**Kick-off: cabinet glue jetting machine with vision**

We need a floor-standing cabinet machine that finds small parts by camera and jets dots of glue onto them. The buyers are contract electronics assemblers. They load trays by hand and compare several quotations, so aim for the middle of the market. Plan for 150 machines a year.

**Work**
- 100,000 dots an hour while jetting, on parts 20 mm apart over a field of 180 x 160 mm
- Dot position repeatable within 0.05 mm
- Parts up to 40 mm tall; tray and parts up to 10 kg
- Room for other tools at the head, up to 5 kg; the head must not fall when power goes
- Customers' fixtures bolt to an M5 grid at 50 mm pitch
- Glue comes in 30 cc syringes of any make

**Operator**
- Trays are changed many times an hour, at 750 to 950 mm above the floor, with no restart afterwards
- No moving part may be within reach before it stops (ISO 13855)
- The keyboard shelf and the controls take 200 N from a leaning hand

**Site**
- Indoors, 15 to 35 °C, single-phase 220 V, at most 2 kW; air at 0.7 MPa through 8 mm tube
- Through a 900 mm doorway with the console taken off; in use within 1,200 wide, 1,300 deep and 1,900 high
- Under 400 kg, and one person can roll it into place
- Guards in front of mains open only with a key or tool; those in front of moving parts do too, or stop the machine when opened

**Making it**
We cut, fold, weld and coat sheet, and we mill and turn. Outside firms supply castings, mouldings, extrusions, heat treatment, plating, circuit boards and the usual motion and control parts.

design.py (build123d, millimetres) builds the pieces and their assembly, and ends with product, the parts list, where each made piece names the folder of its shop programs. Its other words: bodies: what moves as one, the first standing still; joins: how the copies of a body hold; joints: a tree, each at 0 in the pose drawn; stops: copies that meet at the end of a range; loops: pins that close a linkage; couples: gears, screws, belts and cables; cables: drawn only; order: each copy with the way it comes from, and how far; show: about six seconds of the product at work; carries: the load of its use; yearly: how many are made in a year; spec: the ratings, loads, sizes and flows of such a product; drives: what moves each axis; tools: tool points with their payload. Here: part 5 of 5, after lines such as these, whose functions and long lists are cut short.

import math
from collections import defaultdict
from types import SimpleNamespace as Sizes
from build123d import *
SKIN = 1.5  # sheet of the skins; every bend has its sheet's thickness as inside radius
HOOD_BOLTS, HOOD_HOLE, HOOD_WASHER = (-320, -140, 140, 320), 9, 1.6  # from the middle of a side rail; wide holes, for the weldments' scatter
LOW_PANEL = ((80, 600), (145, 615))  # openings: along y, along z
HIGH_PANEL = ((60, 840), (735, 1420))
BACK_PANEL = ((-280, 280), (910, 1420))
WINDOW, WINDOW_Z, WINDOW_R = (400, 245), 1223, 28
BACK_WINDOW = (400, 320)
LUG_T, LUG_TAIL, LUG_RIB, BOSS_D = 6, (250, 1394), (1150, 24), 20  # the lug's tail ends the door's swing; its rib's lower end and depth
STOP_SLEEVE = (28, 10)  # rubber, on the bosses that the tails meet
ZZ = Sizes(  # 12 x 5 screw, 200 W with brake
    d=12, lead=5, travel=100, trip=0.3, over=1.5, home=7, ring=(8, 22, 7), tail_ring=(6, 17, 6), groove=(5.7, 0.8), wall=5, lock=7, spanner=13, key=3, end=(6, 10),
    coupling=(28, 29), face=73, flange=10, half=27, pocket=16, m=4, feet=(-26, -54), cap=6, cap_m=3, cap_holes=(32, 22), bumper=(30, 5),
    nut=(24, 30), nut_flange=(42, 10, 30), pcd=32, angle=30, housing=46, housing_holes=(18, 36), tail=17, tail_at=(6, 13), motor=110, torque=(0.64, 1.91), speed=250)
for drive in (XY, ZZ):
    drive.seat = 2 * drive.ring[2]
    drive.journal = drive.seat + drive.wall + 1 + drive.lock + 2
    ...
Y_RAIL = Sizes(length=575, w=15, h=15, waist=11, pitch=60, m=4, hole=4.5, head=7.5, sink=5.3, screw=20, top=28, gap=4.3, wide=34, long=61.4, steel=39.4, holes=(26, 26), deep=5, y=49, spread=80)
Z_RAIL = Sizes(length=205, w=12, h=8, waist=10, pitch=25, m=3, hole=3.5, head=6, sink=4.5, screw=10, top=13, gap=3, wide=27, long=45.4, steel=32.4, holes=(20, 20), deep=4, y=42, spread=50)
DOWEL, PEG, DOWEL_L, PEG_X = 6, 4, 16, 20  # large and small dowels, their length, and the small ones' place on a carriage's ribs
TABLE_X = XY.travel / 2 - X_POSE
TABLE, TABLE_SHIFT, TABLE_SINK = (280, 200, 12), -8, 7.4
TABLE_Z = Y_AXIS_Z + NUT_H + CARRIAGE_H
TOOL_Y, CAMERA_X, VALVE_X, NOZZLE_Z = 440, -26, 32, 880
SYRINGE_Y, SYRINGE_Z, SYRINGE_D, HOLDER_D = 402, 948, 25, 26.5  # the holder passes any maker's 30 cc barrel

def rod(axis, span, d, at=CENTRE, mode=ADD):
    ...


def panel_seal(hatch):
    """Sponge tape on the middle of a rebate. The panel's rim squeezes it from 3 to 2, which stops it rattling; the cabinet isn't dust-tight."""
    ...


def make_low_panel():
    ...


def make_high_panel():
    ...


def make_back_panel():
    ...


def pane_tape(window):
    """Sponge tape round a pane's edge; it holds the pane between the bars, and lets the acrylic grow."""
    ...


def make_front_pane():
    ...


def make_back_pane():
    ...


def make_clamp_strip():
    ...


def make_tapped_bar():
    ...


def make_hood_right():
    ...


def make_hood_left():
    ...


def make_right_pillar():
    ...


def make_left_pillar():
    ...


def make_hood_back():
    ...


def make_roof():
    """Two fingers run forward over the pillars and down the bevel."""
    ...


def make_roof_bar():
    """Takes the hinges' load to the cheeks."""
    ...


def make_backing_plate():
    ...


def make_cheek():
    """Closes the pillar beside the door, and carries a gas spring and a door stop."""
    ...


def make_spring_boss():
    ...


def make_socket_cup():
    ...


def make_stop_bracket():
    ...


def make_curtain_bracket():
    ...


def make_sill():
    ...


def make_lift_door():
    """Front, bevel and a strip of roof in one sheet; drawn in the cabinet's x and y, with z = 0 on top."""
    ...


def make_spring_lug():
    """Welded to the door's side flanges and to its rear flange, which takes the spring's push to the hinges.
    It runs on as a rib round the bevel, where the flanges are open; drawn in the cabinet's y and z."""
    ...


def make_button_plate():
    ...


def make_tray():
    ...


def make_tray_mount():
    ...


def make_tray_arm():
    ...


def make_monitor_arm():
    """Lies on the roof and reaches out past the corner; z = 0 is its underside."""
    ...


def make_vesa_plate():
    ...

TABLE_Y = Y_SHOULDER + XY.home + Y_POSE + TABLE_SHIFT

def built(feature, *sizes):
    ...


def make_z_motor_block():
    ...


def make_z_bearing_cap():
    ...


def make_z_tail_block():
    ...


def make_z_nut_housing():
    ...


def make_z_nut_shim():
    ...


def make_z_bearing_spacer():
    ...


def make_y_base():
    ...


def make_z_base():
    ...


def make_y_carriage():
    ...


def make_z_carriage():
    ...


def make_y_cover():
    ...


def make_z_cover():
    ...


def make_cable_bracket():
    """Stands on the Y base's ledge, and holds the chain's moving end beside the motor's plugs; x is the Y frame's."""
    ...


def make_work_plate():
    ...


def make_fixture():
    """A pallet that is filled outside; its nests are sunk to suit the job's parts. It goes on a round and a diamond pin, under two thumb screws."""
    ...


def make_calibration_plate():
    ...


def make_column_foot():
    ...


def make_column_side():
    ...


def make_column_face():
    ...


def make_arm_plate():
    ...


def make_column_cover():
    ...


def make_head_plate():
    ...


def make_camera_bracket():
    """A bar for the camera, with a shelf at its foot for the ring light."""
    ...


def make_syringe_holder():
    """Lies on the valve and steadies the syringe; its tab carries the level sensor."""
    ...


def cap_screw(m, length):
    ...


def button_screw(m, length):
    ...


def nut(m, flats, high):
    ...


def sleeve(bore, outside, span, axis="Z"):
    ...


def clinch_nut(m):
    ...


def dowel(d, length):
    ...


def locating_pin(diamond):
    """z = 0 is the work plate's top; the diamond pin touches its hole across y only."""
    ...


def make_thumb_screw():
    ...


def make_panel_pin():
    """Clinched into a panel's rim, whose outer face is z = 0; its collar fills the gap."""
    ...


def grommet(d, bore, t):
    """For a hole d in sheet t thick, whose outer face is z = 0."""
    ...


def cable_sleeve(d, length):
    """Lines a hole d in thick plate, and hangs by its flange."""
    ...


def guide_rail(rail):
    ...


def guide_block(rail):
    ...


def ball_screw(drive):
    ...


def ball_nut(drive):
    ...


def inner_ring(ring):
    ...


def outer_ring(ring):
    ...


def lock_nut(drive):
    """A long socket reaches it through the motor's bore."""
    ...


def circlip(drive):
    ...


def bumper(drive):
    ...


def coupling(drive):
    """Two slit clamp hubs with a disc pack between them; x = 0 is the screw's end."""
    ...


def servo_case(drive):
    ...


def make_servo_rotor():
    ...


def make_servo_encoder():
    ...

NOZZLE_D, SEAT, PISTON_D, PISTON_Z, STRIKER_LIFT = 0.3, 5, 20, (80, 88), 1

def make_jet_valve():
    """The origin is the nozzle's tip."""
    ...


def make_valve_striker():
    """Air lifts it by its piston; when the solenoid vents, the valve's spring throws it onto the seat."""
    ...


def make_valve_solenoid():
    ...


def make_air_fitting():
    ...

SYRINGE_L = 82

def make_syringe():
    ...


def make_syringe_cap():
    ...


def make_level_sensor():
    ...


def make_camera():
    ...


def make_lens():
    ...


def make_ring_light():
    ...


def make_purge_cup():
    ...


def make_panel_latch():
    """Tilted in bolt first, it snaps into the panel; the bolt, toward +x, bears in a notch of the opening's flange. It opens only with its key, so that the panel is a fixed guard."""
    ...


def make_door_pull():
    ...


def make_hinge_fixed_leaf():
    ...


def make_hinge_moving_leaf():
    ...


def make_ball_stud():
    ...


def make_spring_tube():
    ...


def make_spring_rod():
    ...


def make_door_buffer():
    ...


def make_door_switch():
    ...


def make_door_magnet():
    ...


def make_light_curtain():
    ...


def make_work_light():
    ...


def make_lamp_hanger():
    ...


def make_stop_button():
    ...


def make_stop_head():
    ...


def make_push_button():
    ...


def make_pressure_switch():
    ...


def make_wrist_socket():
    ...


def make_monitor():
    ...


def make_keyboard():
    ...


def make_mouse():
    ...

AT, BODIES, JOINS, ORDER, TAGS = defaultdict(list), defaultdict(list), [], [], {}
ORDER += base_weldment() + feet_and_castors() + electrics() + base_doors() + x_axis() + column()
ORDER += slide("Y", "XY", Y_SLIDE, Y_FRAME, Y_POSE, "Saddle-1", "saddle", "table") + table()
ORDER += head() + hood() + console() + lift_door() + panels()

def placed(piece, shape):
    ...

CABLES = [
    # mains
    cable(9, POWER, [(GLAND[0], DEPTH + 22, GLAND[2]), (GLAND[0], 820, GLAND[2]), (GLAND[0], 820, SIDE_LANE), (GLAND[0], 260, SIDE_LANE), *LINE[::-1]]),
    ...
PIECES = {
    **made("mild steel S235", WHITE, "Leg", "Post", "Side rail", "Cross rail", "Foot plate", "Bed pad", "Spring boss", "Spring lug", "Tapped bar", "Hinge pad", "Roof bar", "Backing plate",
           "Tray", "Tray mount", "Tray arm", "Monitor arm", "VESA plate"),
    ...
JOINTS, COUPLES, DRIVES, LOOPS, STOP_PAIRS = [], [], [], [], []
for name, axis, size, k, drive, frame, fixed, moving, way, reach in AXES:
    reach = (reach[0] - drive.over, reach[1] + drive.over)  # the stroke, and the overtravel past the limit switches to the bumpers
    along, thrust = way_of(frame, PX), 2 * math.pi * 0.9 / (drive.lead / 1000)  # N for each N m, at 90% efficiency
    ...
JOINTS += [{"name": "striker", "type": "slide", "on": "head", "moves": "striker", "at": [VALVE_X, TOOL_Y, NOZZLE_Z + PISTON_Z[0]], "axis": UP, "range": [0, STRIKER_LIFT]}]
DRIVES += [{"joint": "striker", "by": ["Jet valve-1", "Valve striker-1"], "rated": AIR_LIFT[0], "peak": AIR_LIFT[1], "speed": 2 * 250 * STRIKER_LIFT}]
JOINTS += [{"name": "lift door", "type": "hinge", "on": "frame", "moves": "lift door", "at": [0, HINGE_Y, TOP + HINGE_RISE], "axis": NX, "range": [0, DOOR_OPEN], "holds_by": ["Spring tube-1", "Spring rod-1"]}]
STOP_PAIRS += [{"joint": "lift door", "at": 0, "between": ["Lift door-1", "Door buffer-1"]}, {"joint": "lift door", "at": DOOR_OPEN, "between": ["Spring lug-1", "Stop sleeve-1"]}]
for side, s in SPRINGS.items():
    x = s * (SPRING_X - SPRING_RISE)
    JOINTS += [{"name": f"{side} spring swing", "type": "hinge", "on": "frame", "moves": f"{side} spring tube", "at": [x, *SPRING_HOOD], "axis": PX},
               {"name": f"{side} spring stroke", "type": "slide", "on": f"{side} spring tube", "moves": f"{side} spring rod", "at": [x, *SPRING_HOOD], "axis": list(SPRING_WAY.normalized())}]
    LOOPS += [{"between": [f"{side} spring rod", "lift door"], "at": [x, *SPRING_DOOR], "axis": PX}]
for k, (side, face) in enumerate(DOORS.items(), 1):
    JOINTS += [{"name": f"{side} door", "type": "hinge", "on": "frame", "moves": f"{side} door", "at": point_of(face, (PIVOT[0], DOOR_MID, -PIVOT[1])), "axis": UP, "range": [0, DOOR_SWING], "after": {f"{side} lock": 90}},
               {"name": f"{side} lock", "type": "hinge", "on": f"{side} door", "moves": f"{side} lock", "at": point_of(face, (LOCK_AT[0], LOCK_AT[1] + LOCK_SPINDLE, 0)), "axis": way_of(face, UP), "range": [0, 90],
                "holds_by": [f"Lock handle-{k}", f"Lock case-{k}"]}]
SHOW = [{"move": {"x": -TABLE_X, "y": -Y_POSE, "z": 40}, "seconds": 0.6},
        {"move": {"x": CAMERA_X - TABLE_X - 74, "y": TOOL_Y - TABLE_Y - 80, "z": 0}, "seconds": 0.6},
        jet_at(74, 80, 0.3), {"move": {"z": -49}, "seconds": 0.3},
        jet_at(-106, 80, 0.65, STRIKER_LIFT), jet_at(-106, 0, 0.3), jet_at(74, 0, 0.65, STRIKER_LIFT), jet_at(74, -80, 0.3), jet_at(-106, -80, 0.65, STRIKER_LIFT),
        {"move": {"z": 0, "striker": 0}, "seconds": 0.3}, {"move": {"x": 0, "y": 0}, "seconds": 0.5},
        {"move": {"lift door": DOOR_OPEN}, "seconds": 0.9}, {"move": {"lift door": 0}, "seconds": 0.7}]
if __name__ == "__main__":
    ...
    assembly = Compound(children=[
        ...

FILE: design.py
        *placed("Y base", make_y_base()),  # Y base
        *placed("Y rail", guide_rail(Y_RAIL)),  # Y rail
        *placed("Y block", guide_block(Y_RAIL)),  # Y block
        *placed("Y carriage", make_y_carriage()),  # Y carriage
        *placed("Y cover", make_y_cover()),  # Y cover
        *placed("Cable bracket", make_cable_bracket()),  # Cable bracket
        *placed("Work plate", make_work_plate()),  # Work plate
        *placed("Round pin", locating_pin(diamond=False)),  # Round pin
        *placed("Diamond pin", locating_pin(diamond=True)),  # Diamond pin
        *placed("Fixture", make_fixture()),  # Fixture
        *placed("Thumb screw", make_thumb_screw()),  # Thumb screw
        *placed("Calibration plate", make_calibration_plate()),  # Calibration plate
        *placed("Dot plate", built(rod, "Z", (0, 2), 20)),  # Dot plate
        *placed("Purge cup", make_purge_cup()),  # Purge cup
        *placed("Column foot", make_column_foot()),  # Column foot
        *placed("Cable sleeve 40", cable_sleeve(40, 36)),  # Cable sleeve 40
        *placed("Column side", make_column_side()),  # Column side
        *placed("Column face", make_column_face()),  # Column face
        *placed("Arm plate", make_arm_plate()),  # Arm plate
        *placed("Z base", make_z_base()),  # Z base
        *placed("Z rail", guide_rail(Z_RAIL)),  # Z rail
        *placed("Z block", guide_block(Z_RAIL)),  # Z block
        *placed("Z motor block", make_z_motor_block()),  # Z motor block
        *placed("Z bearing outer", outer_ring(ZZ.ring)),  # Z bearing outer
        *placed("Z bearing inner", inner_ring(ZZ.ring)),  # Z bearing inner
        *placed("Z bearing cap", make_z_bearing_cap()),  # Z bearing cap
        *placed("Z bumper", bumper(ZZ)),  # Z bumper
        *placed("Z ball screw", ball_screw(ZZ)),  # Z ball screw
        *placed("Z ball nut", ball_nut(ZZ)),  # Z ball nut
        *placed("Z nut housing", make_z_nut_housing()),  # Z nut housing
        *placed("Z nut shim", make_z_nut_shim()),  # Z nut shim
        *placed("Z bearing spacer", make_z_bearing_spacer()),  # Z bearing spacer
        *placed("Z lock nut", lock_nut(ZZ)),  # Z lock nut
        *placed("Z tail bearing outer", outer_ring(ZZ.tail_ring)),  # Z tail bearing outer
        *placed("Z tail bearing inner", inner_ring(ZZ.tail_ring)),  # Z tail bearing inner
        *placed("Z circlip", circlip(ZZ)),  # Z circlip
        *placed("Z tail block", make_z_tail_block()),  # Z tail block
        *placed("Z coupling", coupling(ZZ)),  # Z coupling
        *placed("Z motor", servo_case(ZZ)),  # Z motor
        *placed("Z encoder", make_servo_encoder()),  # Z encoder
        *placed("Z rotor", make_servo_rotor()),  # Z rotor
        *placed("Z carriage", make_z_carriage()),  # Z carriage
        *placed("Z cover", make_z_cover()),  # Z cover
        *placed("Column cover", make_column_cover()),  # Column cover
        *placed("Grommet 50", grommet(50, 42, SKIN)),  # Grommet 50
        *placed("Head plate", make_head_plate()),  # Head plate
        *placed("Camera bracket", make_camera_bracket()),  # Camera bracket
        *placed("Ring light", make_ring_light()),  # Ring light
        *placed("Camera", make_camera()),  # Camera
        *placed("Lens", make_lens()),  # Lens
        *placed("Jet valve", make_jet_valve()),  # Jet valve
        *placed("Valve solenoid", make_valve_solenoid()),  # Valve solenoid
        *placed("Valve striker", make_valve_striker()),  # Valve striker
        *placed("Air fitting", make_air_fitting()),  # Air fitting
        *placed("Syringe holder", make_syringe_holder()),  # Syringe holder
        *placed("Level sensor", make_level_sensor()),  # Level sensor
        *placed("Syringe", make_syringe()),  # Syringe
        *placed("Syringe cap", make_syringe_cap()),  # Syringe cap
        *placed("Stop bracket", make_stop_bracket()),  # Stop bracket
        *placed("Curtain bracket", make_curtain_bracket()),  # Curtain bracket
        *placed("Left pillar", make_left_pillar()),  # Left pillar
        *placed("Cheek", make_cheek()),  # Cheek
        *placed("Spring boss", make_spring_boss()),  # Spring boss
        *placed("Socket cup", make_socket_cup()),  # Socket cup
        *placed("Hood left", make_hood_left()),  # Hood left
        *placed("Right pillar", make_right_pillar()),  # Right pillar
        *placed("Backing plate", make_backing_plate()),  # Backing plate
        *placed("Hood right", make_hood_right()),  # Hood right
        *placed("Hood back", make_hood_back()),  # Hood back
        *placed("Roof", make_roof()),  # Roof
        *placed("Roof bar", make_roof_bar()),  # Roof bar
        *placed("Tapped bar", make_tapped_bar()),  # Tapped bar
        *placed("Lamp hanger", make_lamp_hanger()),  # Lamp hanger
        *placed("Work light", make_work_light()),  # Work light
        *placed("Stop sleeve", sleeve(BOSS_D - 0.4, STOP_SLEEVE[0], (0, STOP_SLEEVE[1]))),  # Stop sleeve
        *placed("Light curtain", make_light_curtain()),  # Light curtain
        *placed("Wrist socket", make_wrist_socket()),  # Wrist socket
        *placed("Socket nut", nut(8, 13, 4)),  # Socket nut
        *placed("Pressure switch", make_pressure_switch()),  # Pressure switch
        *placed("Door buffer", make_door_buffer()),  # Door buffer
        *placed("Door switch", make_door_switch()),  # Door switch
        *placed("Sill", make_sill()),  # Sill
        *placed("Hood washer", sleeve(6.4, 18, (0, HOOD_WASHER))),  # Hood washer
        *placed("Button plate", make_button_plate()),  # Button plate
        *placed("Stop button", make_stop_button()),  # Stop button
        *placed("Stop head", make_stop_head()),  # Stop head
        *placed("Stop button nut", nut(22, 27, 5)),  # Stop button nut
        *placed("Push button", make_push_button()),  # Push button
        *placed("Push button nut", nut(19, 22, 3)),  # Push button nut
        *placed("Tray mount", make_tray_mount()),  # Tray mount
        *placed("Tray arm", make_tray_arm()),  # Tray arm
        *placed("Tray", make_tray()),  # Tray
        *placed("Keyboard", make_keyboard()),  # Keyboard
        *placed("Mouse", make_mouse()),  # Mouse
        *placed("Grommet 20", grommet(20, 14, SKIN)),  # Grommet 20
        *placed("Grommet 30", grommet(30, 24, SKIN)),  # Grommet 30
        *placed("Monitor arm", make_monitor_arm()),  # Monitor arm
        *placed("VESA plate", make_vesa_plate()),  # VESA plate
        *placed("Monitor", make_monitor()),  # Monitor
        *placed("Lift door", make_lift_door()),  # Lift door
        *placed("Spring lug", make_spring_lug()),  # Spring lug
        *placed("Front pane", make_front_pane()),  # Front pane
        *placed("Front pane tape", pane_tape(WINDOW)),  # Front pane tape
        *placed("Clamp strip", make_clamp_strip()),  # Clamp strip
        *placed("Door pull", make_door_pull()),  # Door pull
        *placed("Door magnet", make_door_magnet()),  # Door magnet
        *placed("Hinge fixed leaf", make_hinge_fixed_leaf()),  # Hinge fixed leaf
        *placed("Hinge moving leaf", make_hinge_moving_leaf()),  # Hinge moving leaf
        *placed("Spring tube", make_spring_tube()),  # Spring tube
        *placed("Spring rod", make_spring_rod()),  # Spring rod
        *placed("Ball stud", make_ball_stud()),  # Ball stud
        *placed("Low panel", make_low_panel()),  # Low panel
        *placed("Panel pin", make_panel_pin()),  # Panel pin
        *placed("Low panel seal", panel_seal(LOW_PANEL)),  # Low panel seal
        *placed("Panel latch", make_panel_latch()),  # Panel latch
        *placed("High panel", make_high_panel()),  # High panel
        *placed("High panel seal", panel_seal(HIGH_PANEL)),  # High panel seal
        *placed("Back panel", make_back_panel()),  # Back panel
        *placed("Back pane", make_back_pane()),  # Back pane
        *placed("Back pane tape", pane_tape(BACK_WINDOW)),  # Back pane tape
        *placed("Back panel seal", panel_seal(BACK_PANEL)),  # Back panel seal
        *placed("Button screw M3x6", button_screw(3, 6)),  # Button screw M3x6
        *placed("Button screw M3x10", button_screw(3, 10)),  # Button screw M3x10
        *placed("Button screw M3x16", button_screw(3, 16)),  # Button screw M3x16
        *placed("Button screw M4x6", button_screw(4, 6)),  # Button screw M4x6
        *placed("Button screw M4x8", button_screw(4, 8)),  # Button screw M4x8
        *placed("Button screw M4x10", button_screw(4, 10)),  # Button screw M4x10
        *placed("Button screw M4x14", button_screw(4, 14)),  # Button screw M4x14
        *placed("Button screw M4x20", button_screw(4, 20)),  # Button screw M4x20
        *placed("Button screw M5x12", button_screw(5, 12)),  # Button screw M5x12
        *placed("Button screw M6x14", button_screw(6, 14)),  # Button screw M6x14
        *placed("Cap screw M3x8", cap_screw(3, 8)),  # Cap screw M3x8
        *placed("Cap screw M3x10", cap_screw(3, 10)),  # Cap screw M3x10
        *placed("Cap screw M3x22", cap_screw(3, 22)),  # Cap screw M3x22
        *placed("Cap screw M3x40", cap_screw(3, 40)),  # Cap screw M3x40
        *placed("Cap screw M4x8", cap_screw(4, 8)),  # Cap screw M4x8
        *placed("Cap screw M4x10", cap_screw(4, 10)),  # Cap screw M4x10
        *placed("Cap screw M4x12", cap_screw(4, 12)),  # Cap screw M4x12
        *placed("Cap screw M4x16", cap_screw(4, 16)),  # Cap screw M4x16
        *placed("Cap screw M4x20", cap_screw(4, 20)),  # Cap screw M4x20
        *placed("Cap screw M4x25", cap_screw(4, 25)),  # Cap screw M4x25
        *placed("Cap screw M4x30", cap_screw(4, 30)),  # Cap screw M4x30
        *placed("Cap screw M4x40", cap_screw(4, 40)),  # Cap screw M4x40
        *placed("Cap screw M5x10", cap_screw(5, 10)),  # Cap screw M5x10
        *placed("Cap screw M5x12", cap_screw(5, 12)),  # Cap screw M5x12
        *placed("Cap screw M5x14", cap_screw(5, 14)),  # Cap screw M5x14
        *placed("Cap screw M5x20", cap_screw(5, 20)),  # Cap screw M5x20
        *placed("Cap screw M5x40", cap_screw(5, 40)),  # Cap screw M5x40
        *placed("Cap screw M6x12", cap_screw(6, 12)),  # Cap screw M6x12
        *placed("Cap screw M6x14", cap_screw(6, 14)),  # Cap screw M6x14
        *placed("Cap screw M6x16", cap_screw(6, 16)),  # Cap screw M6x16
        *placed("Cap screw M6x20", cap_screw(6, 20)),  # Cap screw M6x20
        *placed("Cap screw M6x25", cap_screw(6, 25)),  # Cap screw M6x25
        *placed("Cap screw M8x30", cap_screw(8, 30)),  # Cap screw M8x30
        *placed("Cap screw M10x30", cap_screw(10, 30)),  # Cap screw M10x30
        *placed("Clinch nut M3", clinch_nut(3)),  # Clinch nut M3
        *placed("Clinch nut M4", clinch_nut(4)),  # Clinch nut M4
        *placed("Dowel 4x16", dowel(PEG, DOWEL_L)),  # Dowel 4x16
        *placed("Dowel 6x16", dowel(DOWEL, DOWEL_L)),  # Dowel 6x16
    ])

product = {
    "name": "Cabinet vision glue jetting machine",
    "yearly": 150,
    "pieces": PIECES,
    "bodies": dict(BODIES),
    "joins": JOINS,
    "joints": JOINTS,
    "stops": STOP_PAIRS,
    "loops": LOOPS,
    "couples": COUPLES,
    "drives": DRIVES,
    "tools": [{"on": "Jet valve-1", "at": [VALVE_X, TOOL_Y, NOZZLE_Z], "payload_kg": 5}, {"on": "Work plate-1", "at": [TABLE_X, TABLE_Y, TABLE_Z + TABLE[2]], "payload_kg": 10}],
    "cables": CABLES,
    "order": ORDER,
    "show": SHOW,
    "carries": [{"on": ["Work plate-1"], "newtons": 100}, {"on": ["Tray-1"], "newtons": 200}],
    "spec": {"grams": 350000, "volts": 220, "watts": 2000, "hot": {"Jet valve-1": 80},
             "flows": [{"of": "glue", "bar": 2, "in": [VALVE_X, SYRINGE_Y, SYRINGE_Z + SYRINGE_L + 17], "out": [VALVE_X, TOOL_Y, NOZZLE_Z + SEAT - 2], "open": {"striker": STRIKER_LIFT}, "shut": {"striker": 0}, "bore": NOZZLE_D}]},
}
